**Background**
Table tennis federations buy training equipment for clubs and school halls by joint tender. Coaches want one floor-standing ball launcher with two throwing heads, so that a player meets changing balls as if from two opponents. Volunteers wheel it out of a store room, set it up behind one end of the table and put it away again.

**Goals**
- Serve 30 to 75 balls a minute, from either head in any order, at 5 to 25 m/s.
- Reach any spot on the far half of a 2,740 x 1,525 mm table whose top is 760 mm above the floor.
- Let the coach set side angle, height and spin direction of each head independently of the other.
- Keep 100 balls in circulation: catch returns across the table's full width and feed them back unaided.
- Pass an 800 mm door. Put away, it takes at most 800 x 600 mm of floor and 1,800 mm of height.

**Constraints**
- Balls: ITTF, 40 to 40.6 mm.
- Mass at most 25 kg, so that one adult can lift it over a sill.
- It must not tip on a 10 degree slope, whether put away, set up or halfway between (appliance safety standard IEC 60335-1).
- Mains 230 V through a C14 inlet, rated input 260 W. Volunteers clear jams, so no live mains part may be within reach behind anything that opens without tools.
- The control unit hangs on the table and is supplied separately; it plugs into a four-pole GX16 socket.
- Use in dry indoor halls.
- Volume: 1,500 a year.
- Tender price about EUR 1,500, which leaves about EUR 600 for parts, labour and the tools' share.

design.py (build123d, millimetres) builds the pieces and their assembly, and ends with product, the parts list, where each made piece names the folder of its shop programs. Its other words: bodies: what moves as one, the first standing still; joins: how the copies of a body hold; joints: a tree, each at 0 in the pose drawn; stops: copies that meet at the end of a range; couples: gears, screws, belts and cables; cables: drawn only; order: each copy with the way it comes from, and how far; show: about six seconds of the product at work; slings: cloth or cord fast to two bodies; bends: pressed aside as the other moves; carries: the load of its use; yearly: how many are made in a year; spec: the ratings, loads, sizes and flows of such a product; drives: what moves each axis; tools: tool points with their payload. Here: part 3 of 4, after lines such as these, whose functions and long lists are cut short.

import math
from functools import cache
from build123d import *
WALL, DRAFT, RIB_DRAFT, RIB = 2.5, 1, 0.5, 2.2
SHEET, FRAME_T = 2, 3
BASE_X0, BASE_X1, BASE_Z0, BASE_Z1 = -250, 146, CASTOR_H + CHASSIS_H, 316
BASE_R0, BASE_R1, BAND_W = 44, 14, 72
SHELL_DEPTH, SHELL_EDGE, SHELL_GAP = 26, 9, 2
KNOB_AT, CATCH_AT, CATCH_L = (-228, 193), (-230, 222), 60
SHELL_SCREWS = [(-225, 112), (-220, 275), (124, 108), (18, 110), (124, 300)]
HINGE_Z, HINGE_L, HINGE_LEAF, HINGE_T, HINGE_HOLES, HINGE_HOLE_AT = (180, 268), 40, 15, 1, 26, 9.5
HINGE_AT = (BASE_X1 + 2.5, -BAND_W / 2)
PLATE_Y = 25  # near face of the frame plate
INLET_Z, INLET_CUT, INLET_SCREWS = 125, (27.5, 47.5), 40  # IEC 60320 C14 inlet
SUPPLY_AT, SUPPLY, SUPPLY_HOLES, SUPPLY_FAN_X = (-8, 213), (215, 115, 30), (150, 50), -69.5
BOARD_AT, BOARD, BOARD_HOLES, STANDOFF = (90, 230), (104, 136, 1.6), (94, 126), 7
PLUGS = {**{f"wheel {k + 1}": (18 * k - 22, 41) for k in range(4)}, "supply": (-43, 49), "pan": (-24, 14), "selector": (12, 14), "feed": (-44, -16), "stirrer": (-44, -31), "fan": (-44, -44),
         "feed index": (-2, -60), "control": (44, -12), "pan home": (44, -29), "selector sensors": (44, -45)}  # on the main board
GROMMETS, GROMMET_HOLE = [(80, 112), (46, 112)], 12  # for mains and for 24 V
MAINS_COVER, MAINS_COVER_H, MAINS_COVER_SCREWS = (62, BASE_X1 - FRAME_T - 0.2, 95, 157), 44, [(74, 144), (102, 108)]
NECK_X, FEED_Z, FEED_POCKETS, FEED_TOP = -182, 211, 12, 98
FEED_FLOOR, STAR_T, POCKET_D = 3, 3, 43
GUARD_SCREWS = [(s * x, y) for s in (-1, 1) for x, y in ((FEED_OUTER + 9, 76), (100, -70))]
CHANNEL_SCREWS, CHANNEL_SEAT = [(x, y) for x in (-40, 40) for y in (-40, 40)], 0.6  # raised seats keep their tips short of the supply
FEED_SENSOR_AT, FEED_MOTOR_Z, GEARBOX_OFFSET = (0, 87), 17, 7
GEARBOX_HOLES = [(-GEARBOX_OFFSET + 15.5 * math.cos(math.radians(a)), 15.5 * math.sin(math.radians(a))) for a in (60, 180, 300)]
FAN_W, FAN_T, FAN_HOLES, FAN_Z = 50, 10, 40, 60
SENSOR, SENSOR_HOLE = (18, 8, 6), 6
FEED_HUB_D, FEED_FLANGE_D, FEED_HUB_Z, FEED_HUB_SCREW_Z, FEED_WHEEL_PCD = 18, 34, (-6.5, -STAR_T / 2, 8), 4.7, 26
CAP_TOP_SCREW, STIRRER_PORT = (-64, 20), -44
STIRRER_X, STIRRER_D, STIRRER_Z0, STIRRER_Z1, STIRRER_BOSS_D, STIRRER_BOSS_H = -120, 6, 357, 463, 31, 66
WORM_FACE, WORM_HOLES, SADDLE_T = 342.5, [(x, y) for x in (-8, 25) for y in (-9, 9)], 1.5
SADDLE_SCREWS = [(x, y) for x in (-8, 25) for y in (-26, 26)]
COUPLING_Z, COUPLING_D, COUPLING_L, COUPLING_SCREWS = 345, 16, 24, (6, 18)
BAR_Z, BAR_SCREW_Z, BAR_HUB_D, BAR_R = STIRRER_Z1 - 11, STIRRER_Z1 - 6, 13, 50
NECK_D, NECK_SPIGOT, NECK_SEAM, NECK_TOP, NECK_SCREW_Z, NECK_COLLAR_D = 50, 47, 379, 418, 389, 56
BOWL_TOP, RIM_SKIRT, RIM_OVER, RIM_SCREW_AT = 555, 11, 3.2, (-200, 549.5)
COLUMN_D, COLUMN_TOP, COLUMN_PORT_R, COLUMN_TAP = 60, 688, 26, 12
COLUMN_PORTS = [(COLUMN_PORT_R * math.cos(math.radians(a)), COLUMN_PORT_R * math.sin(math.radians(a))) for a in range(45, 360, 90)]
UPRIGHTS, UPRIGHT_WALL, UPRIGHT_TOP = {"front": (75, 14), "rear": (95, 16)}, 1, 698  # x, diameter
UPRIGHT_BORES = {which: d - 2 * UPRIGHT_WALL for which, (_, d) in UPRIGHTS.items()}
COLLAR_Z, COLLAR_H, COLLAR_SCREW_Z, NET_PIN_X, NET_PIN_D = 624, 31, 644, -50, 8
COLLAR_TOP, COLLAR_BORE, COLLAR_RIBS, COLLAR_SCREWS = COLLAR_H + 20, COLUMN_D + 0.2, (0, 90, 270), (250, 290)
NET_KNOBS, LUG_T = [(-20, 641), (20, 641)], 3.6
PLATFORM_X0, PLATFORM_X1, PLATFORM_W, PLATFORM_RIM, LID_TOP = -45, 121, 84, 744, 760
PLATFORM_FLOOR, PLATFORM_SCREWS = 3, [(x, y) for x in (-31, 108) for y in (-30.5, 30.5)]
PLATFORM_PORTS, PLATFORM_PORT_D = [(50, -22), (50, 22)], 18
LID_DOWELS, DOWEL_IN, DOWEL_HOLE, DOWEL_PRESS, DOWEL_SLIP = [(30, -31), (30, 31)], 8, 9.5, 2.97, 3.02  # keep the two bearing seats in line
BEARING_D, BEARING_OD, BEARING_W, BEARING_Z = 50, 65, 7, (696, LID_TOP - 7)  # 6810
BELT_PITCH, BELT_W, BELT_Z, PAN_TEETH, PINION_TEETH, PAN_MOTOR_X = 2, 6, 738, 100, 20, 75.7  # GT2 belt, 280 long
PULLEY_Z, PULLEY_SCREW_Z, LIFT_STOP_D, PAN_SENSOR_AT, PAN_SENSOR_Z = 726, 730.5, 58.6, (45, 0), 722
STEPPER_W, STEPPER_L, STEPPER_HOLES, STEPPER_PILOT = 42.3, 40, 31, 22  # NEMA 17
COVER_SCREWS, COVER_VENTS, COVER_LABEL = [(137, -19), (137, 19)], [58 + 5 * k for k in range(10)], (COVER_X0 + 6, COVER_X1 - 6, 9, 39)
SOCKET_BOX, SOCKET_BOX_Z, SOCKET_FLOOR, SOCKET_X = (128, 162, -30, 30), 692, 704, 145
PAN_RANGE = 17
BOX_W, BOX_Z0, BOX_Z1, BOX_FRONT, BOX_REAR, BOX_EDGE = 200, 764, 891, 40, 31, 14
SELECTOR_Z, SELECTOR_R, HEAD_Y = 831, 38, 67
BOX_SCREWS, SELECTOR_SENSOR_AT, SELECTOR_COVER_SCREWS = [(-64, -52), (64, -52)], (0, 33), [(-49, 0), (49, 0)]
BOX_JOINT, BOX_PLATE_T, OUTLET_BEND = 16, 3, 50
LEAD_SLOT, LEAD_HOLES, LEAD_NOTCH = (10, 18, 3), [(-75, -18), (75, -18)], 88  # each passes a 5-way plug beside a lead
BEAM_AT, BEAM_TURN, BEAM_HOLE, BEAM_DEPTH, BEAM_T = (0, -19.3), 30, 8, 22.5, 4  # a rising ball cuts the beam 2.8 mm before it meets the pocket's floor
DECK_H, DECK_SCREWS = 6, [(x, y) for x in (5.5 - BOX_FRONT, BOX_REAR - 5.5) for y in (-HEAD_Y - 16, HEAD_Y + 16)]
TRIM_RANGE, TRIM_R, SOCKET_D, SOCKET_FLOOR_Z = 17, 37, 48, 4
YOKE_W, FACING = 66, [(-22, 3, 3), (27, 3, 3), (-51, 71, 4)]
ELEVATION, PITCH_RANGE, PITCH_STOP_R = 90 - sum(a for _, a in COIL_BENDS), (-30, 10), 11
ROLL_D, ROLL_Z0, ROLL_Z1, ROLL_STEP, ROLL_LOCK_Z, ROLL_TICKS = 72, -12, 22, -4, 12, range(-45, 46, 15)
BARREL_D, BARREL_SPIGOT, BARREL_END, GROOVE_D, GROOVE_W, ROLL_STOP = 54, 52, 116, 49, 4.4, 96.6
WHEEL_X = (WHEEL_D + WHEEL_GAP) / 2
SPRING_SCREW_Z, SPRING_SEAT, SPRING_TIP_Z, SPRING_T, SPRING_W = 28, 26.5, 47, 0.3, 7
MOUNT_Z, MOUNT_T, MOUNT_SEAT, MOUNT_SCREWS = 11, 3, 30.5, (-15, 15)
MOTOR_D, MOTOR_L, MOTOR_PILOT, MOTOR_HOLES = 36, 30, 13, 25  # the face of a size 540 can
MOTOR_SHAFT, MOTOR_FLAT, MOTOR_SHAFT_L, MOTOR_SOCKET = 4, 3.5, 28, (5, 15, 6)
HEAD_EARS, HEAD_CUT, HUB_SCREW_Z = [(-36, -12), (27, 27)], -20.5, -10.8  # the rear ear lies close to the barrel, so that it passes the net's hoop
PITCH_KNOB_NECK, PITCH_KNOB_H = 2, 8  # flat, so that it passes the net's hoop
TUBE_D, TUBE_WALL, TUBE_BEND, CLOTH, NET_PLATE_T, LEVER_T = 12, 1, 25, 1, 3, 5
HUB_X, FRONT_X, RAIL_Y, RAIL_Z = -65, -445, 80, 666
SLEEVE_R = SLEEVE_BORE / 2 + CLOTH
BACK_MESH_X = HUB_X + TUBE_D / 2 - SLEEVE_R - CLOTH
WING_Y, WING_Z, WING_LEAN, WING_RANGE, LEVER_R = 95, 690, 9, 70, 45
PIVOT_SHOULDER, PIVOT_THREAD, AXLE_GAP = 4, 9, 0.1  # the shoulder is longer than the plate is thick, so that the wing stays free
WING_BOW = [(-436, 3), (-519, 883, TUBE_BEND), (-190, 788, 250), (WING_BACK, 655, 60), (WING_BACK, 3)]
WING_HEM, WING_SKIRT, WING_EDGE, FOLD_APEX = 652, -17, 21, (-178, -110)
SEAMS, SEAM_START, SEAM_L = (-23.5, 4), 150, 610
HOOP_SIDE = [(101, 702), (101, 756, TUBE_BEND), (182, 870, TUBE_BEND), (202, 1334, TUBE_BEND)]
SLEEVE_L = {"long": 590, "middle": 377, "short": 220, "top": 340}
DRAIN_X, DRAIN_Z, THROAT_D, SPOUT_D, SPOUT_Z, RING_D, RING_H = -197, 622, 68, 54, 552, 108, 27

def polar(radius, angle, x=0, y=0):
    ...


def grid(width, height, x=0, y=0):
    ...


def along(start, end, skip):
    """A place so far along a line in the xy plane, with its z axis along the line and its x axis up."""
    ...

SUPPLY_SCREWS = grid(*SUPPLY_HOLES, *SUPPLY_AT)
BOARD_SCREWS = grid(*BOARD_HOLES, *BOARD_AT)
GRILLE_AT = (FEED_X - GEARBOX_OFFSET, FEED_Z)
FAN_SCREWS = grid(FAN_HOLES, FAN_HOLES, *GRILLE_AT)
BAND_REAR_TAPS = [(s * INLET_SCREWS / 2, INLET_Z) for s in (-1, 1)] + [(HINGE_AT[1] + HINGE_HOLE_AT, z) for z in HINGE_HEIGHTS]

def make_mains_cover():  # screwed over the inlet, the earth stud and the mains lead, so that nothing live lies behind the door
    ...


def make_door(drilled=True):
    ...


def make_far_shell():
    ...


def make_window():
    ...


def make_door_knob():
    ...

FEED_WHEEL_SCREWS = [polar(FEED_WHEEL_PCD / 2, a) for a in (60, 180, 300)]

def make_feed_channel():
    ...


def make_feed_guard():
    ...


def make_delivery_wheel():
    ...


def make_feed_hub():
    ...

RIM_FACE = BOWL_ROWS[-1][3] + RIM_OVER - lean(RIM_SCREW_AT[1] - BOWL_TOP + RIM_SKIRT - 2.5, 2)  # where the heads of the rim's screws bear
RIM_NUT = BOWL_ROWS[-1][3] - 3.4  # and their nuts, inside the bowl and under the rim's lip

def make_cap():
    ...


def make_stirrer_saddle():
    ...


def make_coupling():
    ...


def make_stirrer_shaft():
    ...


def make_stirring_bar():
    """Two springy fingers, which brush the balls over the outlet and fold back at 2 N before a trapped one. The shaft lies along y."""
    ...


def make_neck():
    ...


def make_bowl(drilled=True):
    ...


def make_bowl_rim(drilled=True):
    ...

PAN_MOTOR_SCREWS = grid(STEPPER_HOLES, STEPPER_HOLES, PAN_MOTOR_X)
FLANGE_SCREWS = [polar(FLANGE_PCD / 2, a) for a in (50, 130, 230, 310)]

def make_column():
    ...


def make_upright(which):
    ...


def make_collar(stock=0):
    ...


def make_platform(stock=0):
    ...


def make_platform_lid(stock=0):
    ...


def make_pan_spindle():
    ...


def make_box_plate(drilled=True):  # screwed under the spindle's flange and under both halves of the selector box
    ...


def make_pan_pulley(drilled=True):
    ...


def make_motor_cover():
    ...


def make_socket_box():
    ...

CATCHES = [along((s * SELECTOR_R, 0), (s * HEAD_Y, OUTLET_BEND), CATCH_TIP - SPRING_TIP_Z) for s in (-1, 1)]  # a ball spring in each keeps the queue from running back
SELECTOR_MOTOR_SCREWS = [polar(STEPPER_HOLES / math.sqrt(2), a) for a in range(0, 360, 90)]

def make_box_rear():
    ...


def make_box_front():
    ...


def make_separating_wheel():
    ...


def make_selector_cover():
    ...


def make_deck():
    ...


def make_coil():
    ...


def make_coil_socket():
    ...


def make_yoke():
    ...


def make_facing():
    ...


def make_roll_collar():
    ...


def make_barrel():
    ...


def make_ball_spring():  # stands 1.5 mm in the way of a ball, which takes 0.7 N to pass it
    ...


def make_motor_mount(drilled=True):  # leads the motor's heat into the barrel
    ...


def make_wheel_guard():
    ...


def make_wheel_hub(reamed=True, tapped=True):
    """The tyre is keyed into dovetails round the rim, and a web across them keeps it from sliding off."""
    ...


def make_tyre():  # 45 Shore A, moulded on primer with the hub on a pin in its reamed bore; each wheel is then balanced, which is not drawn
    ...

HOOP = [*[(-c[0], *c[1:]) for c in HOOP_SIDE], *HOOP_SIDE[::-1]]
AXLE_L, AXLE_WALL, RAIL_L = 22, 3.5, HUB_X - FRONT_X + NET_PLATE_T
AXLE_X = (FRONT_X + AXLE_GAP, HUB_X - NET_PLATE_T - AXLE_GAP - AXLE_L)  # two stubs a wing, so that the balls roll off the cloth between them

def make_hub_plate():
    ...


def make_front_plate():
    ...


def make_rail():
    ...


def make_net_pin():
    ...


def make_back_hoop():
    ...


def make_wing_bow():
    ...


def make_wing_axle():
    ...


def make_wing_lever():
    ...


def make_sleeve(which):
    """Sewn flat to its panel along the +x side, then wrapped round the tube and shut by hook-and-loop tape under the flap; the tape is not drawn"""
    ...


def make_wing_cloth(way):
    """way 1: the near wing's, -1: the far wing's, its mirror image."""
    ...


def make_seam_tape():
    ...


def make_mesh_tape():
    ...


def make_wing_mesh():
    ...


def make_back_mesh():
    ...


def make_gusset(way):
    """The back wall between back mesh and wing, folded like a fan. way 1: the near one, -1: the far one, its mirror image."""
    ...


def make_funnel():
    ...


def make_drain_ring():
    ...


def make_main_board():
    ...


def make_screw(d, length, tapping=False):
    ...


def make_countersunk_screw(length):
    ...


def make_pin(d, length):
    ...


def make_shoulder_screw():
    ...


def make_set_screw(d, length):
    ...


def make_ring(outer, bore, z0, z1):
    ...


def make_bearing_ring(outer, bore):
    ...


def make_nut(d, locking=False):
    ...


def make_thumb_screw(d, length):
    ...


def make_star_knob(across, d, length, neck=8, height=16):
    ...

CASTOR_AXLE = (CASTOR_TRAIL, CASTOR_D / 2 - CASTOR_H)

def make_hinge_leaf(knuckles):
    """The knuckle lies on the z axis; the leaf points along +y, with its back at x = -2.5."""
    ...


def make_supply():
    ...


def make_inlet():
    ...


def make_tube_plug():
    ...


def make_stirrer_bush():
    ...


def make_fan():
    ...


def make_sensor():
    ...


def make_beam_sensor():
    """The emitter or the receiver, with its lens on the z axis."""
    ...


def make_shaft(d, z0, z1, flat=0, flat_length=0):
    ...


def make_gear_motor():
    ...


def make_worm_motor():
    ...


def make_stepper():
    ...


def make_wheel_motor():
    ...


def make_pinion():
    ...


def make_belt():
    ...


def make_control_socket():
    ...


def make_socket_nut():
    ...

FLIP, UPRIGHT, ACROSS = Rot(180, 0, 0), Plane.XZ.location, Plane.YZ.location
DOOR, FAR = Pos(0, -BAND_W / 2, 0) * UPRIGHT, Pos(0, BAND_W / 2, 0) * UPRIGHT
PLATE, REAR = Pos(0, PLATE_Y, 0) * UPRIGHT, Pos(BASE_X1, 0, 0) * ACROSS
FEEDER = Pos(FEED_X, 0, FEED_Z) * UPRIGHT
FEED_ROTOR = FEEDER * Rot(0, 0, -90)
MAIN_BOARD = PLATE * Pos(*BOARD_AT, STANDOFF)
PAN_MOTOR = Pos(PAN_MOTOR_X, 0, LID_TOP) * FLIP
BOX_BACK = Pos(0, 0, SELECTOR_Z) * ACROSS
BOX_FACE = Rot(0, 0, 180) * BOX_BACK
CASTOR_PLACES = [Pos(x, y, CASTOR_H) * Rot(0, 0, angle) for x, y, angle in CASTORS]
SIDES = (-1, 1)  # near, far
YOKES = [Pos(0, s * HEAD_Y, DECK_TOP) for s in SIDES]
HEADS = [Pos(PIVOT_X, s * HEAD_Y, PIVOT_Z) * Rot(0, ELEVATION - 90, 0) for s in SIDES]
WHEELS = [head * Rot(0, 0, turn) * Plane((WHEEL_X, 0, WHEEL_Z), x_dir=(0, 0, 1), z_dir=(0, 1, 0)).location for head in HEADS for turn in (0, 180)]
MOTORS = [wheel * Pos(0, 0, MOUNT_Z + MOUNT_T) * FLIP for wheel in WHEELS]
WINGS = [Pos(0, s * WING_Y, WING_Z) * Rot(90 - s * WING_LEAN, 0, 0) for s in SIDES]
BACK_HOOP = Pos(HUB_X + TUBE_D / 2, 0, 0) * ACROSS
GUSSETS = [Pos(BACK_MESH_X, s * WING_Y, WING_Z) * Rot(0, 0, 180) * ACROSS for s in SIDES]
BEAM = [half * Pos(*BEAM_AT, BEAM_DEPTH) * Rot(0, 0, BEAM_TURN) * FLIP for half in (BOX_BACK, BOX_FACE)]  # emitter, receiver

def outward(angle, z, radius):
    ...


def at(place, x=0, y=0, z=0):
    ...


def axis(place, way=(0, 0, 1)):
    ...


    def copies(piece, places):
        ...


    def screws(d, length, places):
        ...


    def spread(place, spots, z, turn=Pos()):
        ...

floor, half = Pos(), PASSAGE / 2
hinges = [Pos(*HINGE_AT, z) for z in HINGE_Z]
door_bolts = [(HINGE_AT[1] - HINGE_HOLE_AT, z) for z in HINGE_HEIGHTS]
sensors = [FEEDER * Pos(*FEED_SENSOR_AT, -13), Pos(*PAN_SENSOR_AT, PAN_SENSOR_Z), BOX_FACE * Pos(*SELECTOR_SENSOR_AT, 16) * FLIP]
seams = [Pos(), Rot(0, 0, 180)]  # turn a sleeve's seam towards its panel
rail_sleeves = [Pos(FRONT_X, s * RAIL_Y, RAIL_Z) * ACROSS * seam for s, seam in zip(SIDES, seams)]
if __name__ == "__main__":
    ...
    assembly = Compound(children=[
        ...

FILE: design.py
        PLATE * Pos(*CATCH_AT, -FRAME_T) * FLIP * make_screw(4, 12),  # Post screw-1
        PLATE * Pos(*SUPPLY_AT, -FRAME_T) * FLIP * make_supply(),  # Power supply-1
        *screws(4, 6, spread(PLATE, SUPPLY_SCREWS, 0)),  # Supply screw
        MAIN_BOARD * make_main_board(),  # Main board-1
        *screws(3, 6, spread(PLATE, BOARD_SCREWS, STANDOFF + BOARD[2])),  # Board screw
        REAR * Pos(0, INLET_Z) * make_inlet(),  # Mains inlet-1
        PLATE * make_mains_cover(),  # Mains cover-1
        *screws(3, 6, spread(PLATE, MAINS_COVER_SCREWS, WALL)),  # Mains cover screw
        *copies(make_countersunk_screw(6), spread(REAR, BAND_REAR_TAPS[:2], 3)),  # Inlet screw
        FAR * make_far_shell(),  # Far shell-1
        *screws(3, 6, spread(PLATE, SHELL_SCREWS, -FRAME_T - WALL, FLIP)),  # Shell screw
        DOOR * make_door(),  # Door-1
        DOOR * Pos(0, 0, SHELL_DEPTH - WALL - 2) * make_window(),  # Window-1
        DOOR * Pos(*KNOB_AT, SHELL_DEPTH) * make_door_knob(),  # Door knob-1
        DOOR * Pos(*KNOB_AT, SHELL_DEPTH - WALL) * FLIP * make_screw(2.9, 9.5, True),  # Knob screw-1
        DOOR * Pos(*CATCH_AT, CATCH_L - PLATE_Y - BAND_W / 2) * make_shaft(10, 0, 3),  # Door magnet-1
        DOOR * Pos(*GRILLE_AT, FAN_Z) * FLIP * make_fan(),  # Fan-1
        *screws(2.9, 16, spread(DOOR, FAN_SCREWS, FAN_Z - FAN_T, FLIP)),  # Fan screw
        *copies(make_hinge_leaf([(-20, -7.2), (7.2, 20)]), hinges),  # Hinge frame leaf
        *copies(make_hinge_leaf([(-7, 7)]), [p * FLIP for p in hinges]),  # Hinge door leaf
        *screws(3, 4, spread(REAR, BAND_REAR_TAPS[2:], HINGE_T)),  # Hinge screw
        *screws(3, 8, spread(REAR, door_bolts, HINGE_T)),  # Door bolt
        *copies(make_nut(3, locking=True), spread(REAR, door_bolts, -WALL - 0.2, FLIP)),  # Door nut
        FEEDER * make_feed_channel(),  # Feed channel-1
        *screws(3, 6, spread(FEEDER, CHANNEL_SCREWS, CHANNEL_SEAT - half)),  # Channel screw
        FEEDER * make_feed_guard(),  # Feed guard-1
        *screws(2.9, 13, spread(FEEDER, GUARD_SCREWS, WALL)),  # Guard screw
        FEEDER * Pos(0, 0, FEED_MOTOR_Z) * FLIP * make_gear_motor(),  # Feed motor-1
        FEED_ROTOR * Pos(0, 0, FEED_MOTOR_Z) * FLIP * make_shaft(6, -5.9, 21, 5.5, 12),  # Feed motor shaft-1
        *screws(3, 6, spread(FEEDER, GEARBOX_HOLES, FEED_MOTOR_Z - WALL, FLIP)),  # Feed motor screw
        FEED_ROTOR * make_feed_hub(),  # Feed hub-1
        FEED_ROTOR * outward(0, FEED_HUB_SCREW_Z, 2.5 + 6) * make_set_screw(4, 6),  # Feed hub screw-1
        FEED_ROTOR * make_delivery_wheel(),  # Delivery wheel-1
        *screws(3, 8, spread(FEED_ROTOR, FEED_WHEEL_SCREWS, STAR_T / 2)),  # Delivery wheel screw
        *copies(make_sensor(), sensors),  # Sensor
        *screws(2.9, 13, [p * Pos(SENSOR_HOLE, 0, SENSOR[2]) for p in sensors]),  # Sensor screw
        Pos(STIRRER_X, 0, 0) * make_stirrer_saddle(),  # Stirrer saddle-1
        *screws(3, 5, spread(Pos(STIRRER_X, 0, 0), SADDLE_SCREWS, BASE_Z1 + SADDLE_T)),  # Saddle screw
        Pos(STIRRER_X, 0, WORM_FACE) * make_worm_motor(),  # Stirrer motor-1
        Pos(STIRRER_X, 0, WORM_FACE) * make_shaft(6, -11.9, 14, 5.5, 11),  # Stirrer motor shaft-1
        *screws(3, 5, spread(Pos(STIRRER_X, 0, WORM_FACE), WORM_HOLES, SADDLE_T)),  # Stirrer motor screw
        Pos(STIRRER_X, 0, COUPLING_Z) * make_coupling(),  # Coupling-1
        *copies(make_set_screw(4, 5), [Pos(STIRRER_X, 0, COUPLING_Z) * outward(0, z, r + 5) for z, r in zip(COUPLING_SCREWS, (2.5, STIRRER_D / 2))]),  # Coupling screw
        Pos(STIRRER_X, 0, STIRRER_Z0) * make_stirrer_shaft(),  # Stirrer shaft-1
        Pos(STIRRER_X, 0, BAR_Z) * UPRIGHT * make_stirring_bar(),  # Stirring bar-1
        Pos(STIRRER_X, 0, 0) * outward(90, BAR_SCREW_Z, BAR_HUB_D / 2) * make_screw(3, 12),  # Bar screw-1
        Pos(0, 0, BASE_Z1) * make_cap(),  # Cap-1
        Pos(STIRRER_X, 0, BASE_Z1 + STIRRER_BOSS_H) * make_stirrer_bush(),  # Stirrer bush-1
        Pos(*CAP_TOP_SCREW, BASE_Z1 + WALL) * make_screw(3, 6),  # Cap screw-1
        Pos(NECK_X, 0, BASE_Z1) * make_neck(),  # Neck-1
        Pos(NECK_X, 0, 0) * make_bowl(),  # Bowl-1
        Pos(NECK_X, 0, 0) * outward(-60, NECK_SCREW_Z, NECK_COLLAR_D / 2) * make_screw(3, 6),  # Neck screw-1
        Pos(0, 0, BOWL_TOP) * make_bowl_rim(),  # Bowl rim-1
        *screws(3, 12, [Pos(RIM_SCREW_AT[0], 0, 0) * outward(s * 90, RIM_SCREW_AT[1], RIM_FACE) for s in SIDES]),  # Rim screw
        *copies(make_nut(3, locking=True), [Pos(RIM_SCREW_AT[0], 0, 0) * outward(s * 90, RIM_SCREW_AT[1], RIM_NUT) * FLIP for s in SIDES]),  # Rim nut
        Pos(0, 0, BASE_Z1) * make_column(),  # Column-1
        *screws(4, 12, spread(floor, COLUMN_PORTS, BASE_Z1 - FRAME_T, FLIP)),  # Column foot screw
        *screws(4, 12, spread(floor, COLUMN_PORTS, COLUMN_TOP + PLATFORM_FLOOR)),  # Column head screw
        Pos(UPRIGHTS["front"][0], 0, BASE_Z1) * make_upright("front"),  # Front upright-1
        Pos(UPRIGHTS["rear"][0], 0, BASE_Z1) * make_upright("rear"),  # Rear upright-1
        Pos(0, 0, COLLAR_Z) * make_collar(),  # Collar-1
        *screws(2.9, 9.5, [outward(angle, COLLAR_SCREW_Z, 33.76) for angle in COLLAR_SCREWS]),  # Collar screw
        Pos(0, 0, COLUMN_TOP) * make_platform(),  # Platform-1
        *copies(make_pin(3, 2 * DOWEL_IN), spread(floor, LID_DOWELS, PLATFORM_RIM - DOWEL_IN)),  # Lid dowel
        Pos(0, 0, PLATFORM_RIM) * make_platform_lid(),  # Platform lid-1
        *screws(2.9, 13, spread(floor, PLATFORM_SCREWS, PLATFORM_RIM - WALL, FLIP)),  # Lid screw
        *copies(make_bearing_ring(BEARING_OD, BEARING_OD - 7.4), [Pos(0, 0, z) for z in BEARING_Z]),  # Bearing outer ring
        *copies(make_bearing_ring(BEARING_D + 7.4, BEARING_D), [Pos(0, 0, z) for z in BEARING_Z]),  # Bearing inner ring
        make_pan_spindle(),  # Pan spindle-1
        Pos(0, 0, BOX_Z0 - BOX_PLATE_T) * make_box_plate(),  # Box plate-1
        *copies(make_countersunk_screw(8), spread(floor, FLANGE_SCREWS, BOX_Z0 - BOX_PLATE_T, FLIP)),  # Flange screw
        *screws(2.9, 13, spread(floor, DECK_SCREWS, BOX_Z0 - BOX_PLATE_T, FLIP)),  # Box plate screw
        make_pan_pulley(),  # Pan pulley-1
        outward(180, PULLEY_SCREW_Z, 27.37) * make_screw(3, 5),  # Pulley screw-1
        PAN_MOTOR * make_stepper(),  # Pan motor-1
        PAN_MOTOR * make_shaft(5, -9.9, 24, 4.5, 15),  # Pan motor shaft-1
        *screws(3, 6, spread(floor, PAN_MOTOR_SCREWS, LID_TOP - 3, FLIP)),  # Pan motor screw
        PAN_MOTOR * Pos(0, 0, 8) * make_pinion(),  # Pan pinion-1
        PAN_MOTOR * outward(0, 11.5, 6) * make_set_screw(3, 4),  # Pinion screw-1
        Pos(0, 0, BELT_Z) * make_belt(),  # Pan belt-1
        Pos(0, 0, LID_TOP) * make_motor_cover(),  # Motor cover-1
        *screws(2.9, 16, spread(floor, COVER_SCREWS, LID_TOP + WALL)),  # Cover screw
        Pos(0, 0, SOCKET_BOX_Z) * make_socket_box(),  # Socket box-1
        Pos(SOCKET_X, 0, SOCKET_FLOOR + WALL) * FLIP * make_control_socket(),  # Control socket-1
        Pos(SOCKET_X, 0, SOCKET_FLOOR) * FLIP * make_socket_nut(),  # Socket nut-1
        BOX_BACK * make_box_rear(),  # Box rear-1
        BOX_FACE * make_box_front(),  # Box front-1
        *screws(2.9, 13, spread(BOX_FACE, BOX_SCREWS, WALL - BOX_JOINT)),  # Box screw
        BEAM[0] * make_beam_sensor(),  # Beam emitter-1
        BEAM[1] * make_beam_sensor(),  # Beam receiver-1
        *screws(2.9, 9.5, [p * Pos(BEAM_HOLE, 0, BEAM_T) for p in BEAM]),  # Beam screw
        BOX_FACE * Pos(0, 0, BOX_FRONT) * FLIP * Rot(0, 0, 45) * make_stepper(),  # Selector motor-1
        BOX_FACE * Rot(0, 0, 45) * Pos(0, 0, BOX_FRONT) * FLIP * make_shaft(5, -9.9, 24, 4.5, 15),  # Selector motor shaft-1
        *screws(3, 6, spread(BOX_FACE, SELECTOR_MOTOR_SCREWS, BOX_FRONT - WALL, FLIP)),  # Selector motor screw
        BOX_FACE * Rot(0, 0, 45) * make_separating_wheel(),  # Separating wheel-1
        BOX_FACE * Pos(0, 0, BOX_FRONT) * make_selector_cover(),  # Selector cover-1
        *screws(2.9, 9.5, spread(BOX_FACE, SELECTOR_COVER_SCREWS, BOX_FRONT + WALL)),  # Selector cover screw
        Pos(0, 0, BOX_Z1) * make_deck(),  # Deck-1
        *screws(2.9, 13, spread(floor, DECK_SCREWS, BOX_Z1 + WALL)),  # Deck screw
        *copies(make_ring(6, 5, -DECK_H, 0), [p * Pos(TRIM_R, 0, 0) for p in YOKES]),  # Trim insert
        *copies(make_thumb_screw(5, 8), [p * Pos(TRIM_R, 0, SHEET) for p in YOKES]),  # Trim knob
        *copies(make_yoke(), YOKES),  # Yoke
        *copies(make_facing(), [p * Pos(0, s * (YOKE_W / 2 + SHEET + 1) + 1, 0) * UPRIGHT for p, s in zip(YOKES, SIDES)]),  # Facing
        *copies(make_coil_socket(), YOKES),  # Coil socket
        *copies(make_coil(), YOKES),  # Coil
        *copies(make_roll_collar(), HEADS),  # Roll collar
        *copies(make_pin(3, 8), [p * outward(-90, PITCH_STOP_R, YOKE_W / 2 - 6) for p in HEADS]),  # Pitch stop pin
        *copies(make_ring(12, 6.4, 0, 1.6), [p * outward(s * 90, 0, YOKE_W / 2 + SHEET) for p, s in zip(HEADS, SIDES)]),  # Pitch knob washer

        *copies(make_star_knob(32, 6, 10, PITCH_KNOB_NECK, PITCH_KNOB_H), [p * outward(s * 90, 0, YOKE_W / 2 + SHEET + 1.6) for p, s in zip(HEADS, SIDES)]),  # Pitch knob
        *copies(make_ring(12, 6.4, 0, 0.5), [p * outward(-s * 90, 0, YOKE_W / 2 + SHEET) for p, s in zip(HEADS, SIDES)]),  # Pitch washer
        *screws(6, 8, [p * outward(-s * 90, 0, YOKE_W / 2 + SHEET + 0.5) for p, s in zip(HEADS, SIDES)]),  # Pitch pivot
        *copies(make_thumb_screw(4, 16), [p * outward(0, ROLL_LOCK_Z, GROOVE_D / 2 + 16) for p in HEADS]),  # Roll knob
        *copies(make_barrel(), HEADS),  # Barrel
        *copies(make_pin(2, 4), [p * outward(s * ROLL_STOP, ROLL_LOCK_Z, BARREL_SPIGOT / 2 - 4.05) for p in HEADS for s in SIDES]),  # Roll stop pin
        *copies(make_ball_spring(), HEADS + [BOX_FACE * p for p in CATCHES]),  # Ball spring
        *screws(2.9, 9.5, [BOX_FACE * p * outward(0, SPRING_SCREW_Z, SPRING_SEAT) * FLIP for p in CATCHES]),  # Catch screw
        *screws(3, 4, [p * outward(0, SPRING_SCREW_Z, SPRING_SEAT + SPRING_T) for p in HEADS]),  # Spring screw
        *copies(make_motor_mount(), WHEELS),  # Motor mount
        *screws(3, 8, [p * Pos(x, -WHEEL_X, MOUNT_SEAT) for p in WHEELS for x in MOUNT_SCREWS]),  # Mount screw
        *copies(make_wheel_motor(), MOTORS),  # Wheel motor
        *copies(make_shaft(MOTOR_SHAFT, -9.9, MOTOR_SHAFT_L, MOTOR_FLAT, 12), MOTORS),  # Wheel motor shaft
        *screws(3, 6, [p * Pos(s * MOTOR_HOLES / 2, 0, MOUNT_T) for p in MOTORS for s in SIDES]),  # Wheel motor screw
        *copies(make_wheel_hub(), WHEELS),  # Wheel hub
        *copies(make_tyre(), WHEELS),  # Tyre
        *copies(make_set_screw(3, 4), [p * outward(a, HUB_SCREW_Z, r + 4) for p in WHEELS for a, r in ((0, MOTOR_FLAT - MOTOR_SHAFT / 2), (180, MOTOR_SHAFT / 2))]),  # Hub screw
        *copies(make_wheel_guard(), [p * Pos(0, 0, MOUNT_Z) for p in WHEELS]),  # Wheel guard
        *screws(2.9, 9.5, [p * Pos(*ear, MOUNT_Z + MOUNT_T) for p in WHEELS for ear in HEAD_EARS]),  # Head screw
        Pos(HUB_X - NET_PLATE_T, 0, 0) * ACROSS * make_hub_plate(),  # Hub plate-1
        UPRIGHT * make_net_pin(),  # Net pin-1
        *copies(make_nut(5), spread(ACROSS, NET_KNOBS, HUB_X - NET_PLATE_T, FLIP)),  # Net nut
        *copies(make_thumb_screw(5, 12), spread(ACROSS, NET_KNOBS, HUB_X + LUG_T - 0.12)),  # Net knob
        Pos(FRONT_X - NET_PLATE_T, 0, 0) * ACROSS * make_front_plate(),  # Front plate-1
        *copies(make_rail(), [Pos(FRONT_X - NET_PLATE_T, s * RAIL_Y, RAIL_Z) * ACROSS for s in SIDES]),  # Rail
        BACK_HOOP * make_back_hoop(),  # Back hoop-1
        *copies(make_tube_plug(), [Pos(HUB_X + TUBE_D / 2, y, z) for y, z in (HOOP[0], HOOP[-1])]),  # Hoop plug
        *copies(make_wing_bow(), WINGS),  # Wing bow
        *copies(make_wing_axle(), [Pos(x, s * WING_Y, WING_Z) * ACROSS for s in SIDES for x in AXLE_X]),  # Wing axle
        *copies(make_wing_lever(), [Pos(HUB_X - NET_PLATE_T - LEVER_T, s * WING_Y, WING_Z) * ACROSS * Rot(0, 0, 90 + s * 90) for s in SIDES]),  # Wing lever
        *copies(make_shoulder_screw(), [Pos(x, s * WING_Y, WING_Z) * ACROSS * turn for s in SIDES for x, turn in ((AXLE_X[1] + AXLE_L + PIVOT_SHOULDER, Pos()), (AXLE_X[0] - PIVOT_SHOULDER, FLIP))]),  # Wing pivot
        *copies(make_ring(10, 5.3, 0, 1), [Pos(HUB_X, s * (WING_Y - LEVER_R), WING_Z) * ACROSS for s in SIDES]),  # Wing knob washer
        *copies(make_star_knob(25, 5, 10), [Pos(HUB_X + 1, s * (WING_Y - LEVER_R), WING_Z) * ACROSS for s in SIDES]),  # Wing knob
        *copies(make_sleeve("long"), [p * q * seam for p, seam in zip(WINGS, seams) for q in (along(*WING_BOW[:2], 33), along(WING_BOW[4], WING_BOW[3], 37.5))]),  # Long sleeve
        *copies(make_sleeve("short"), [p * q * seam for p, seam in zip(WINGS, seams) for q in (along(*WING_BOW[:2], 35 + SLEEVE_L["long"]), along(*WING_BOW[1:3], 40))]),  # Short sleeve
        *copies(make_sleeve("middle"), rail_sleeves + [BACK_HOOP * along(a, b, 50) * seams[1] for a, b in (HOOP[2:4], HOOP_SIDE[2:4])]),  # Middle sleeve
        BACK_HOOP * along(*HOOP[3:5], HOOP_SIDE[-1][0] - SLEEVE_L["top"] / 2) * seams[1] * make_sleeve("top"),  # Top sleeve-1
        WINGS[0] * Pos(0, 0, SLEEVE_R) * make_wing_cloth(1),  # Near wing cloth-1
        WINGS[1] * Pos(0, 0, -SLEEVE_R) * make_wing_cloth(-1),  # Far wing cloth-1
        *copies(make_seam_tape(), [p * Pos(*FOLD_APEX, -s * (SLEEVE_R + 1.5 * CLOTH) - CLOTH / 2) * Rot(0, 0, -a) for p, s in zip(WINGS, SIDES) for a in SEAMS]),  # Seam tape
        *copies(make_wing_mesh(), [p * Pos(0, 0, -s * (SLEEVE_R + CLOTH / 2) - CLOTH / 2) for p, s in zip(WINGS, SIDES)]),  # Wing mesh
        *copies(make_mesh_tape(), [p * Pos(0, 0, -s * (SLEEVE_R + 1.5 * CLOTH) - CLOTH / 2) for p, s in zip(WINGS, SIDES)]),  # Mesh tape
        Pos(BACK_MESH_X, 0, 0) * ACROSS * make_back_mesh(),  # Back mesh-1
        GUSSETS[0] * make_gusset(1),  # Near gusset-1
        GUSSETS[1] * make_gusset(-1),  # Far gusset-1
        Pos(DRAIN_X, 0, 0) * make_funnel(),  # Funnel-1
        Pos(DRAIN_X, 0, DRAIN_Z) * make_drain_ring(),  # Drain ring-1
    ])


# ---------------------------------------------------------------- the product


def each(name, *numbers):
    return [f"{name}-{n}" for n in numbers]


def first(name, count):
    return each(name, *range(1, count + 1))


def made(name, material, finish, **more):
    return {name: {"folder": name.lower().replace(" ", "_"), "material": material, "finish": finish, **more}}


def bought(name, kind, material=None, finish=None, grams=None, **more):
    return {name: {"bought": kind, **({"material": material, "finish": finish, "grams": grams} if material else {}), **more}}


def threads(d, pitch, spots, z0, z1, male=False):
    return [{"male": male, "d": d, "pitch": pitch, "from": [*spot, z0], "to": [*spot, z1]} for spot in spots]


def put(names, way=None, travel=30, **more):
    return {"put": [names] if isinstance(names, str) else names, **({"from": way, "travel": travel} if way else {}), **more}


def group(name, *steps):
    return {"group": name, "steps": list(steps)}


def against(way):
    return [-v for v in way]


def cable(d, *stops, finish="black rubber"):
    """A cable through points; a body's name holds for the points after it."""
    points, body = [], "frame"
    for stop in stops:
        if isinstance(stop, str):
            body = stop
        else:
            points.append((body, Vector(*stop)))
    ways = [(points[min(k + 1, len(points) - 1)][1] - p).normalized() + (p - points[max(k - 1, 0)][1]).normalized() if 0 < k < len(points) - 1
            else points[max(k, 1)][1] - points[max(k, 1) - 1][1] for k, (_, p) in enumerate(points)]
    return {"d": d, "finish": finish, "through": [[body, [round(v, 1) for v in p], [round(v, 3) for v in way.normalized()]] for (body, p), way in zip(points, ways)]}


def plug(name, rise=22):
    return at(MAIN_BOARD, *PLUGS[name], BOARD[2] + 1), at(MAIN_BOARD, *PLUGS[name], rise)


def climb(which, angle):
    """The way from the base up one of the uprights into the platform."""
    x, y = polar(3.3, angle, UPRIGHTS[which][0])
    return [(x, y - 4, 296), (x, y, 312), (x, y, 330), (x, y, 685), (x, y, 703)]


def pan_loop(s, k):
    """Out of the platform's floor, in a free loop, and up to the panning box."""
    x, y = polar(3.6, 90 * k + 45, PLATFORM_PORTS[0][0], s * PLATFORM_PORTS[1][1])
    return [(x + 16, y - s * 8, 716), (x, y, 702), (x, y, 684), (36, s * (38 + 2 * k), 664 - 2 * k), (8, s * (50 + 2 * k), 664 - 2 * k), (-18 + 4 * k, s * (58 + k), 705)]


def wheel_lead(n):
    """Up the rear upright, through the box, and in a loop of 390 mm or more to the motor's socket, which never stands more than 280 from the box."""
    s, lower, (slot, low) = SIDES[n // 2], n % 2, LEAD_HOLES[1]
    d, low = 2.2 - 4.4 * lower, SELECTOR_Z + low
    ends = [at(MOTORS[n], -MOTOR_D / 2 - out, 0, 5 - MOTOR_L) for out in (22, 3)]
    through_box = [(d, s * LEAD_NOTCH, 750), (d, s * LEAD_NOTCH, 778), (-10 + d, s * (slot + 4), low - 8 + d), (-30, s * slot, low + d), (-56, s * slot, low + d)]
    inboard = abs(ends[0][1]) < HEAD_Y
    loop = {(0, True): [(-100, 68, 788), (-140, 40, 802), (-148, 14, 862), (-128, 10, 950), (-112, 12, 1015)],
            (0, False): [(-100, 84, 788), (-140, 102, 822), (-152, 122, 915), (-146, 134, 990), (-126, 124, 1034)],
            (1, True): [(-92, 70, 772), (-145, 55, 742), (-188, 40, 785), (-168, 32, 860), (-140, 28, 922)],
            (1, False): [(-92, 82, 772), (-145, 90, 742), (-188, 98, 785), (-168, 104, 860), (-140, 106, 922)]}[lower, inboard]
    return cable(4, *plug(f"wheel {n + 1}"), *climb("rear", 90 * n + 45), *pan_loop(s, lower), "pan", *through_box, *[(x, s * y, z) for x, y, z in loop], f"barrel {n // 2 + 1}", *ends)


def supply_terminal(k, out=0):
    """So far in front of one of the supply's nine terminals, counted from the top: live, neutral, earth, three minus and three plus."""
    return SUPPLY_AT[0] + SUPPLY[0] / 2 - 8 + out, PLATE_Y + FRAME_T + 19, SUPPLY_AT[1] + 49.75 - 9.5 * k


BLACK, SILVER, BLUE, BLACK_STEEL = "#151515 plastic", "#d2d2cf paint", "#18285c fabric", "black paint"
UP, DOWN, NEAR, AWAY, BACK, AHEAD = [0, 0, 1], [0, 0, -1], [0, -1, 0], [0, 1, 0], [1, 0, 0], [-1, 0, 0]
CASTOR = "hooded castor with two 50 mm wheels and a brake, stem M10 x 15"
HINGE = "butt hinge 40 x 30 x 1, steel, 2 screws a leaf"
FEED_MOTOR = "gear motor 37 mm, 24 V, 15 rpm, 1 N m"
WORM_MOTOR = "DC motor with worm gearbox JGY-370, 24 V 30 rpm, 0.5 N m"
STEPPER = "stepper motor NEMA 17 x 40 with plug, 1.7 A, 0.42 N m"
WHEEL_MOTOR = "brushless DC motor 36 x 30 with built-in driver, ball bearings and a latching 5-way socket, 24 V, 16000 rpm, 0.02 N m, limited to 2.5 A, with stall and heat cut-off, D shaft 4 x 28"
BEARING = "thin section ball bearing 6810-2Z, 50 x 65 x 7"
GX16 = "panel socket GX16, 4 pins, 5 A, with nut"
STEPPER_THREADS = threads(3, 0.5, grid(STEPPER_HOLES, STEPPER_HOLES), 0, -4.5)
STANDARD = {
    "INSERT M5x6": ["Trim insert"], "STANDOFF M3x10": ["Standoff"], "MAGNET 10x3": ["Door magnet"], "ISO10511 M3": ["Door nut", "Rim nut"], "ISO4032 M4": ["Earth nut"], "ISO4032 M5": ["Net nut"],
    "ISO7089 M5": ["Wing knob washer"], "ISO7089 M6": ["Pitch knob washer"], "DIN137 M6": ["Pitch washer"], "ISO10642 M3x8": ["Flange screw"], "ISO2338 3x16": ["Lid dowel"],
    "ISO7045 M3x4": ["Hinge screw", "Spring screw"], "ISO7045 M3x5": ["Saddle screw", "Stirrer motor screw", "Pulley screw"],
    "ISO7045 M3x6": ["Board screw", "Shell screw", "Mains cover screw", "Channel screw", "Feed motor screw", "Cap screw", "Neck screw", "Pan motor screw", "Selector motor screw", "Wheel motor screw"],
    "ISO7045 M3x8": ["Door bolt", "Delivery wheel screw", "Mount screw"], "ISO7045 M3x12": ["Bar screw", "Rim screw"],
    "ISO7045 M4x6": ["Supply screw"], "ISO7045 M4x12": ["Post screw", "Column foot screw", "Column head screw"], "ISO7045 M5x12": ["Chassis screw"],
    "ISO7380 M6x8": ["Pitch pivot"], "ISO10642 M3x6": ["Inlet screw"], "ISO4026 M3x4": ["Pinion screw", "Hub screw"], "ISO4026 M4x5": ["Coupling screw"], "ISO4026 M4x6": ["Feed hub screw"],
    "TAPPING 2.9x9.5": ["Knob screw", "Collar screw", "Catch screw", "Beam screw", "Selector cover screw", "Head screw"], "TAPPING 2.9x16": ["Fan screw", "Cover screw"],
    "TAPPING 2.9x13": ["Guard screw", "Sensor screw", "Lid screw", "Box screw", "Box plate screw", "Deck screw"], "ISO2338 3x8": ["Pitch stop pin"], "ISO2338 2x4": ["Roll stop pin"],
}
PIECES = [
    made("Chassis", "cast iron", BLACK_STEEL), made("Frame band", "steel DC01", BLACK_STEEL), made("Frame plate", "steel DC01", BLACK_STEEL),
    made("Door", "ABS V0", SILVER), made("Far shell", "ABS V0", SILVER), made("Window", "acrylic", "#4a4a4e plastic"), made("Door knob", "ABS", BLACK),
    made("Main board", "FR4", "green plastic"), made("Feed channel", "ABS", BLACK), made("Feed guard", "PC", "clear"), made("Delivery wheel", "acetal (POM)", "white plastic"),
    made("Feed hub", "aluminium 6061-T6", "aluminium"), made("Mains cover", "ABS V0", BLACK),
    made("Cap", "ABS", BLACK), made("Stirrer saddle", "galvanised steel DX51D", "zinc steel"), made("Coupling", "aluminium 6061-T6", "aluminium"),
    made("Stirrer shaft", "stainless steel 303", "stainless steel"), made("Stirring bar", "TPU", "white rubber"), made("Neck", "aluminium 6061-T6", "aluminium"),
    made("Bowl", "ABS", SILVER, inside="#7c827e plastic"), made("Bowl rim", "ABS", BLACK), made("Column", "aluminium 6063-T6", "aluminium"),
    made("Front upright", "stainless steel 304", "stainless steel"), made("Rear upright", "stainless steel 304", "stainless steel"), made("Collar", "PA6-GF30", SILVER),
    made("Platform", "PA6-GF30", BLACK), made("Platform lid", "PA6-GF30", BLACK), made("Pan spindle", "aluminium 6061-T6", "aluminium"), made("Pan pulley", "acetal (POM)", "white plastic"),
    made("Box plate", "aluminium 5052-H32", "black anodised aluminium"), made("Motor cover", "ABS", SILVER), made("Socket box", "ABS", BLACK), made("Box rear", "ABS", BLACK), made("Box front", "ABS", BLACK),
    made("Separating wheel", "acetal (POM)", "white plastic"), made("Selector cover", "ABS", BLACK), made("Deck", "PA6-GF30", BLACK), made("Yoke", "structural steel S355", BLACK_STEEL),
    made("Facing", "aluminium 5052-H32", "aluminium"), made("Coil socket", "ABS", BLACK), made("Coil", "stainless spring steel 301", "stainless steel", flexible=True),
    made("Roll collar", "aluminium 6061-T6", "black anodised aluminium"), made("Barrel", "aluminium 6061-T6", "aluminium"), made("Ball spring", "stainless spring steel 301", "stainless steel", flexible=True),
    made("Motor mount", "aluminium A380", BLACK_STEEL), made("Wheel guard", "PC", "clear"), made("Wheel hub", "aluminium A380", "aluminium"), made("Tyre", "TPE", "#55555a rubber"),
    *[made(name, "structural steel S355", BLACK_STEEL) for name in ("Hub plate", "Net pin", "Front plate", "Rail", "Back hoop", "Wing bow", "Wing axle", "Wing lever")],
    *[made(name, "fabric", BLUE) for name in ("Near wing cloth", "Far wing cloth", "Funnel", "Back mesh", "Near gusset", "Far gusset")], *[made(name, "fabric", "#121f4a fabric") for name in ("Seam tape", "Mesh tape")],
    *[made(name, "fabric", "#22407e fabric") for name in ("Long sleeve", "Middle sleeve", "Short sleeve", "Wing mesh")], made("Top sleeve", "fabric", "#151515 fabric"), made("Drain ring", "PP", BLACK),
    *[bought(name, kind) for kind, names in STANDARD.items() for name in names],
    bought("Castor stem", CASTOR, "zinc steel", "zinc steel", 23, threads=threads(10, 1.5, [(0, 0)], 0, 15, True)),
    bought("Castor hood", CASTOR, "pa6", BLACK, 31), bought("Castor wheels", CASTOR, "pa6", BLACK, 35),
    bought("Hinge frame leaf", HINGE, "steel", BLACK_STEEL, 6), bought("Hinge door leaf", HINGE, "steel", BLACK_STEEL, 5),
    *[bought(f"{which.title()} cable bush", f"open snap bushing, nylon, for a {d} mm hole", "pa6", BLACK, 0.3) for which, d in {**UPRIGHT_BORES, "plate": GROMMET_HOLE}.items()],
    bought("Hoop plug", "ribbed end plug for round tube 12 x 1", "polyethylene", BLACK, 0.5),
    bought("Earth stud", "weld stud M4 x 12, ISO 13918 PT, steel 4.8, copper plated", "mild steel S235", "copper plated steel", 1.04, threads=threads(4, 0.7, [(0, 0)], 2, 12, True)),
    bought("Earth lug", "crimp ring terminal M4, red, 0.5-1.5 mm2", "copper, tinned", "tin", 0.56), bought("Earth lock washer", "serrated lock washer M4, DIN 6798 A", "zinc steel", "zinc steel", 0.14),
    bought("Stirrer bush", "flanged plain bush 6 x 8 x 6, flange 12, plastic", "filled pa6 with solid lubricant", "dark grey plastic", 0.28),
    bought("Catch post", "steel spacer 10 x 60, tapped M4", "steel", "zinc steel", 35, threads=threads(4, 0.7, [(0, 0)], 0, 12)),
    bought("Power supply", "enclosed power supply 24 V 350 W, 14.6 A, 215 x 115 x 30", "aluminium", "aluminium", 760, threads=threads(4, 0.7, grid(*SUPPLY_HOLES), 0, 4)),
    bought("Mains inlet", "IEC appliance inlet with switch and fuse, C14, 10 A, screwed", "pa6", BLACK, 30),
    bought("Fan", "axial fan 50 x 50 x 10, 24 V 2 W, 18 m3/h", "pbt", BLACK, 18), bought("Sensor", "reflective optical sensor 5 V with a socket, 18 x 8 x 6", "pbt", BLACK, 2),
    *[bought(f"Beam {end}", f"through-beam optical sensor 5 V with a socket, {end}, 19 x 8 x 4", "pbt", BLACK, 1) for end in ("emitter", "receiver")],
    bought("Feed motor", FEED_MOTOR, "steel", "zinc steel", 163, threads=threads(3, 0.5, GEARBOX_HOLES, 0, -4)), bought("Feed motor shaft", FEED_MOTOR, "steel", "steel", 7),
    bought("Stirrer motor", WORM_MOTOR, "zinc alloy", "zinc steel", 150, threads=threads(3, 0.5, WORM_HOLES, 0, -5)), bought("Stirrer motor shaft", WORM_MOTOR, "steel", "steel", 8),
    bought("Pan motor", STEPPER, "steel", "blackened steel", 270, threads=STEPPER_THREADS), bought("Pan motor shaft", STEPPER, "steel", "steel", 5),
    bought("Selector motor", STEPPER, "steel", "blackened steel", 270, threads=STEPPER_THREADS), bought("Selector motor shaft", STEPPER, "steel", "steel", 5),
    bought("Wheel motor", WHEEL_MOTOR, "steel", BLACK_STEEL, 110, threads=threads(3, 0.5, [(-MOTOR_HOLES / 2, 0), (MOTOR_HOLES / 2, 0)], 0, -4)), bought("Wheel motor shaft", WHEEL_MOTOR, "steel", "steel", 4),
    bought("Bearing outer ring", BEARING, "bearing steel", "ground steel", 27), bought("Bearing inner ring", BEARING, "bearing steel", "ground steel", 24),
    bought("Pan pinion", "timing pulley GT2, 20 teeth, 6 mm belt, bore 5", "aluminium", "aluminium", 6, threads=[{"male": False, "d": 3, "pitch": 0.5, "from": [2.5, 0, 3.5], "to": [8, 0, 3.5]}]),
    bought("Pan belt", "timing belt round-tooth 2 mm, 6 wide, endless, 280 long, 140 teeth", "rubber", "black rubber", 2.1, flexible=True),
    bought("Control socket", GX16, "zinc alloy", "nickel", 12, threads=threads(16, 1, [(0, 0)], 0, 11.5, True)), bought("Socket nut", GX16, "brass", "nickel", 1.4, threads=threads(16, 1, [(0, 0)], 0, 2)),
    *[bought(name, f"knurled thumb screw M5 x {stud}, plastic head 20", "pa6", BLACK, 5, threads=threads(5, 0.8, [(0, 0)], 0, -stud, True)) for name, stud in (("Trim knob", 8), ("Net knob", 12))],
    bought("Roll knob", "knurled thumb screw M4 x 16, plastic head 16", "pa6", BLACK, 4, threads=threads(4, 0.7, [(0, 0)], 0, -16, True)),
    bought("Pitch knob", "flat plastic star grip 32 x 8 with a stud M6 x 10", "pa6", BLACK, 9, threads=threads(6, 1, [(0, 0)], 0, -10, True)),
    bought("Wing knob", "plastic star grip 25 with a stud M5 x 10", "pa6", BLACK, 8, threads=threads(5, 0.8, [(0, 0)], 0, -10, True)),
    bought("Wing pivot", "shoulder screw 8 x 4, M6", "steel", "blackened steel", 7, threads=threads(6, 1, [(0, 0)], -PIVOT_SHOULDER, -PIVOT_SHOULDER - PIVOT_THREAD, True)),
]
WINGS_OPEN = {"wing 1": WING_RANGE, "wing 2": WING_RANGE}
WING_CLOTHS, GUSSET_CLOTHS = ["Near wing cloth-1", "Far wing cloth-1"], ["Near gusset-1", "Far gusset-1"]


def pair(name, n):
    return each(name, 2 * n - 1, 2 * n)


def hinge(name, on, moves, place, way=(0, 0, 1), **more):
    return {"name": name, "type": "hinge", "on": on, "moves": moves, "at": at(place), "axis": axis(place, way), **more}


def head_steps(n):
    """One head with its yoke and coil, built on the bench."""
    # The tyre is injected over the hub; "threaded": the coil is squeezed short and twisted into its two seats
    head, s, steps = HEADS[n - 1], SIDES[n - 1], []
    for k in (2 * n - 1, 2 * n):
        out, wheel = axis(WHEELS[k - 1]), WHEELS[k - 1]
        steps += [group(f"wheel {k}", put(f"Wheel hub-{k}"), put(f"Tyre-{k}", out)),
                  group(f"drive {k}", put(f"Motor mount-{k}"), put([f"Wheel motor-{k}", f"Wheel motor shaft-{k}"], out), put(pair("Wheel motor screw", k), against(out)),
                        put(f"@wheel {k}", against(out), 40), *[put(screw, axis(wheel, (-side, 0, 0)), 10) for screw, side in zip(pair("Hub screw", k), SIDES)])]
    barrel = [put(f"Barrel-{n}"), *[put(f"Roll stop pin-{2 * n - 1 + i}", axis(head, (*polar(1, side * ROLL_STOP), 0)), 10) for i, side in enumerate(SIDES)],
              put(f"Ball spring-{n}", axis(head, (1, 0, 0))), put(f"Spring screw-{n}", axis(head, (1, 0, 0)))]
    for k in (2 * n - 1, 2 * n):
        out = axis(WHEELS[k - 1])
        barrel += [put(f"@drive {k}", path=[axis(WHEELS[k - 1], (0, 0, 1.7)), axis(WHEELS[k - 1], (0, 60, 0))]), put(pair("Mount screw", k), out), put(f"Wheel guard-{k}", against(out), 40), put(pair("Head screw", k), out)]
    return [*steps, group(f"barrel {n}", *barrel),
            group(f"head {n}", put(f"Yoke-{n}"), put(f"Facing-{n}", [0, s, 0]), put(f"Coil socket-{n}", UP), put(f"Roll collar-{n}", axis(head), 60), put(f"Pitch stop pin-{n}", NEAR),
                  put(f"Pitch knob washer-{n}", [0, s, 0]), put(f"Pitch knob-{n}", [0, s, 0]), put(f"Pitch washer-{n}", [0, -s, 0]), put(f"Pitch pivot-{n}", [0, -s, 0]), put(f"Coil-{n}", in_place="threaded"), put(f"@barrel {n}", axis(head), 40), put(f"Roll knob-{n}", axis(head, (1, 0, 0))))]


def wing_steps(n):
    """One wing's frame, and its cloth, which is sewn flat."""
    out = axis(WINGS[n - 1], (0, 0, -SIDES[n - 1]))
    return [group(f"wing {n}", put(f"Wing bow-{n}"), put(pair("Wing axle", n), DOWN), put(f"Wing lever-{n}", BACK)),
            group(f"wing cloth {n}", put(WING_CLOTHS[n - 1]), put(pair("Seam tape", n), out), put(f"Wing mesh-{n}", out), put(f"Mesh tape-{n}", out),
                  put(pair("Long sleeve", n) + pair("Short sleeve", n), against(out)), put(GUSSET_CLOTHS[n - 1], BACK))]


product = {
    "name": "Twin-head table tennis server",
    "yearly": 1500,
    "pieces": {name: entry for piece in PIECES for name, entry in piece.items()},
    "bodies": {
        "frame": ["Chassis-1"],
        **{f"castor {n}": [f"Castor hood-{n}"] for n in range(1, 5)},
        **{f"castor wheels {n}": [f"Castor wheels-{n}"] for n in range(1, 5)},
        "door": ["Door-1", "Window-1", "Door knob-1", "Knob screw-1", "Door magnet-1", "Fan-1", *first("Fan screw", 4), *first("Hinge door leaf", 2), *first("Door bolt", 4), *first("Door nut", 4)],
        "delivery wheel": ["Feed motor shaft-1", "Feed hub-1", "Feed hub screw-1", "Delivery wheel-1", *first("Delivery wheel screw", 3)],
        "stirrer": ["Stirrer motor shaft-1", "Coupling-1", *first("Coupling screw", 2), "Stirrer shaft-1", "Stirring bar-1", "Bar screw-1"],
        "pan rotor": ["Pan motor shaft-1", "Pan pinion-1", "Pinion screw-1"],
        "pan": ["Pan spindle-1", *first("Bearing inner ring", 2), "Pan pulley-1", "Pulley screw-1", "Box plate-1", *first("Flange screw", 4), *first("Box plate screw", 4),
                "Beam emitter-1", "Beam receiver-1", *first("Beam screw", 2), "Box rear-1", "Box front-1", *first("Box screw", 2), "Selector motor-1",
                *first("Selector motor screw", 4), "Sensor-3", "Sensor screw-3", *pair("Ball spring", 2), *first("Catch screw", 2),
                "Selector cover-1", *first("Selector cover screw", 2), "Deck-1", *first("Deck screw", 4), *first("Trim insert", 2), *first("Trim knob", 2)],
        "separating wheel": ["Selector motor shaft-1", "Separating wheel-1"],
        **{f"yoke {n}": [f"{name}-{n}" for name in ("Yoke", "Facing", "Coil socket", "Coil")] for n in (1, 2)},
        **{f"collar {n}": [f"{name}-{n}" for name in ("Roll collar", "Pitch stop pin", "Pitch knob", "Pitch knob washer", "Pitch washer", "Pitch pivot", "Roll knob")] for n in (1, 2)},
        **{f"barrel {n}": [f"Barrel-{n}", f"Ball spring-{n}", f"Spring screw-{n}", *[c for name in ("Roll stop pin", "Motor mount", "Wheel motor", "Wheel guard") for c in pair(name, n)],
                           *[c for name in ("Mount screw", "Wheel motor screw", "Head screw") for c in pair(name, 2 * n - 1) + pair(name, 2 * n)]] for n in (1, 2)},
        **{f"wheel {n}": [f"{name}-{n}" for name in ("Wheel motor shaft", "Wheel hub", "Tyre")] + pair("Hub screw", n) for n in range(1, 5)},
        **{f"wing {n}": [WING_CLOTHS[n - 1], GUSSET_CLOTHS[n - 1], *[f"{name}-{n}" for name in ("Wing bow", "Wing lever", "Wing knob", "Wing knob washer", "Wing mesh", "Mesh tape")],
                         *[c for name in ("Wing axle", "Wing pivot", "Long sleeve", "Short sleeve", "Seam tape") for c in pair(name, n)]] for n in (1, 2)},
    },
    "joins": [
        ["Frame plate-1", "Frame band-1", "weld"],  # stitch welds on the near side
        ["Earth stud-1", "Frame plate-1", "weld"],  # on the bare plate; the stud is capped while the frame is coated
        # Thread locker holds the pitch and wing pivots, all set screws, and the screws of pulley, stirring bar, delivery wheel and wheel motors; no join says so
        *[[c, "Deck-1", "press"] for c in first("Trim insert", 2)],  # knurled, and melted in
        *[[c, "Frame plate-1", "press"] for c in first("Standoff", 4)],
        ["Front cable bush-1", "Frame band-1", "press"], ["Rear cable bush-1", "Frame band-1", "press"], *[[c, "Frame plate-1", "press"] for c in first("Plate cable bush", 2)],  # they snap in by small fingers
        ["Stirrer bush-1", "Cap-1", "press"], ["Window-1", "Door-1", "glue"], ["Door magnet-1", "Door-1", "glue"], ["Neck-1", "Cap-1", "glue"],
        ["Separating wheel-1", "Selector motor shaft-1", "press"],
        ["Bearing outer ring-1", "Platform-1", "press"], ["Bearing outer ring-2", "Platform lid-1", "press"], *[[c, "Platform-1", "press"] for c in first("Lid dowel", 2)],
        *[j for n in (1, 2) for j in ([f"Facing-{n}", f"Yoke-{n}", "glue"], [f"Coil socket-{n}", f"Yoke-{n}", "glue"], [f"Coil-{n}", f"Coil socket-{n}", "press"], [f"Pitch stop pin-{n}", f"Roll collar-{n}", "press"])],
        *[[c, f"Barrel-{n}", "press"] for n in (1, 2) for c in pair("Roll stop pin", n)], *[[f"Tyre-{n}", f"Wheel hub-{n}", "overmould"] for n in range(1, 5)],
        *[[c, "Hub plate-1", "weld"] for c in ("Net pin-1", "Net nut-1", "Net nut-2", "Rail-1", "Rail-2", "Back hoop-1")], *[[c, "Front plate-1", "weld"] for c in first("Rail", 2)],  # MIG fillets
        *[[f"Wing bow-{n}", c, "weld"] for n in (1, 2) for c in pair("Wing axle", n)], *[[f"Wing lever-{n}", f"Wing axle-{2 * n}", "weld"] for n in (1, 2)],
        *[[WING_CLOTHS[n - 1], c, "sew"] for n in (1, 2) for c in pair("Long sleeve", n) + pair("Seam tape", n)],
        *[[f"Wing mesh-{n}", c, "sew"] for n in (1, 2) for c in (*pair("Short sleeve", n), WING_CLOTHS[n - 1], f"Mesh tape-{n}")],
        *[[f"Middle sleeve-{n}", "Funnel-1" if n < 3 else "Back mesh-1", "sew"] for n in range(1, 5)], ["Top sleeve-1", "Back mesh-1", "sew"],
        *[[c, edge, "sew"] for n, c in enumerate(GUSSET_CLOTHS, 1) for edge in ("Back mesh-1", f"Long sleeve-{2 * n}")],
        ["Drain ring-1", "Funnel-1", "sew"], *[[c, "Back hoop-1", "press"] for c in first("Hoop plug", 2)],
    ],
    "joints": [
        hinge("feed", "frame", "delivery wheel", FEEDER), hinge("stir", "frame", "stirrer", Pos(STIRRER_X, 0, WORM_FACE)),
        hinge("pan", "frame", "pan", Pos(0, 0, BELT_Z), range=[-PAN_RANGE, PAN_RANGE], after=WINGS_OPEN), hinge("pan rotor", "frame", "pan rotor", Pos(PAN_MOTOR_X, 0, BELT_Z)),
        hinge("select", "pan", "separating wheel", BOX_FACE),
        *[hinge(f"trim {n}", "pan", f"yoke {n}", YOKES[n - 1], range=[-TRIM_RANGE, TRIM_RANGE], holds_by=[f"Trim knob-{n}", f"Yoke-{n}"], after=WINGS_OPEN) for n in (1, 2)],
        *[hinge(f"pitch {n}", f"yoke {n}", f"collar {n}", HEADS[n - 1], (0, 1, 0), range=list(PITCH_RANGE), holds_by=[f"Pitch knob washer-{n}", f"Yoke-{n}"]) for n in (1, 2)],
        # Either head rolls through its range beside the other; on a box of this width both cannot lie on their sides at once (together they roll from -60 to 45)
        *[hinge(f"roll {n}", f"collar {n}", f"barrel {n}", HEADS[n - 1], range=[-90, 90], holds_by=[f"Roll knob-{n}", f"Barrel-{n}"], after=WINGS_OPEN) for n in (1, 2)],
        *[hinge(f"throw {n}", f"barrel {(n + 1) // 2}", f"wheel {n}", WHEELS[n - 1]) for n in range(1, 5)],
        *[hinge(f"wing {n}", "frame", f"wing {n}", Pos(HUB_X, s * WING_Y, WING_Z), (-s, 0, 0), range=[0, WING_RANGE], holds_by=[f"Wing knob washer-{n}", "Hub plate-1"]) for n, s in zip((1, 2), SIDES)],
        hinge("door", "frame", "door", Pos(*HINGE_AT, HINGE_Z[0]), range=[0, 165]),  # the magnet holds it shut on the steel post
        *[hinge(f"swivel {n}", "frame", f"castor {n}", p) for n, p in enumerate(CASTOR_PLACES, 1)],
        *[hinge(f"castor wheels {n}", f"castor {n}", f"castor wheels {n}", p * Pos(CASTOR_AXLE[0], 0, CASTOR_AXLE[1]), (0, 1, 0)) for n, p in enumerate(CASTOR_PLACES, 1)],
    ],
    "stops": [
        *[{"joint": f"trim {n}", "at": end, "between": [f"Yoke-{n}", f"Trim knob-{n}"]} for n in (1, 2) for end in (-TRIM_RANGE, TRIM_RANGE)],
        *[{"joint": f"pitch {n}", "at": end, "between": [f"Pitch stop pin-{n}", f"Yoke-{n}"]} for n in (1, 2) for end in PITCH_RANGE],
        *[{"joint": f"roll {n}", "at": -s * 90, "between": [pin, f"Roll knob-{n}"]} for n in (1, 2) for s, pin in zip(SIDES, pair("Roll stop pin", n))],
        *[{"joint": f"wing {n}", "at": end, "between": [f"Wing knob-{n}", "Hub plate-1"]} for n in (1, 2) for end in (0, WING_RANGE)],
        {"joint": "door", "at": 0, "between": ["Door magnet-1", "Catch post-1"]},
    ],
    "slings": [[c, "frame", f"wing {n}"] for n, c in enumerate(GUSSET_CLOTHS, 1)],  # spread, their inner edges lie on the back mesh, clear of the heads
    "couples": [{"follows": "pan rotor", "drive": "pan", "between": ["Pan pinion-1", "Pan pulley-1"], "belt": "Pan belt-1"}],
    "bends": [[f"Coil-{n}", f"{name}-{n}"] for n in (1, 2) for name in ("Roll collar", "Barrel")],
    # For each ball the separating wheel turns 90 degrees (0.15 s), or 180 back to change heads (0.3 s); then the delivery wheel lifts the queue until the top ball cuts the beam (0.33 s): up to 95 balls a minute.
    # So that ball stops at the same height whatever the balls' size. The index sensor only watches the delivery wheel: if no pulse comes, it backs off and tries again.
    # The treads of the 60 mm wheels run either way at up to 50 m/s (16,000 rpm), held by the motors' speed pulses; the ball slips at the top of that range, and leaves at about 30 m/s at most.
    # The peaks are what the drivers' currents give: the steppers 0.29 N m at 1.2 A (5 to 1 on the pan), the wheel motors 0.035 N m at 2.5 A.
    "drives": [
        {"joint": "feed", "by": ["Feed motor-1", "Feed motor shaft-1"], "rated": 1, "peak": 2, "speed": 90},
        {"joint": "stir", "by": ["Stirrer motor-1", "Stirrer motor shaft-1"], "rated": 0.5, "peak": 1, "speed": 180},
        {"joint": "pan", "by": ["Pan motor-1", "Pan motor shaft-1"], "rated": 1, "peak": 1.4, "speed": 100},
        {"joint": "select", "by": ["Selector motor-1", "Selector motor shaft-1"], "rated": 0.25, "peak": 0.29, "speed": 600},
        *[{"joint": f"throw {n}", "by": [f"Wheel motor-{n}", f"Wheel motor shaft-{n}"], "rated": 0.02, "peak": 0.035, "speed": 96000} for n in range(1, 5)],
    ],
    "tools": [{"on": f"Barrel-{n}", "at": at(HEADS[n - 1], 0, 0, BARREL_END), "payload_kg": 0.0027} for n in (1, 2)],
    "carries": [{"on": ["Bowl-1"], "newtons": 2.7}],  # 100 balls
    "spec": {"grams": 22000, "volts": 230, "watts": 260},
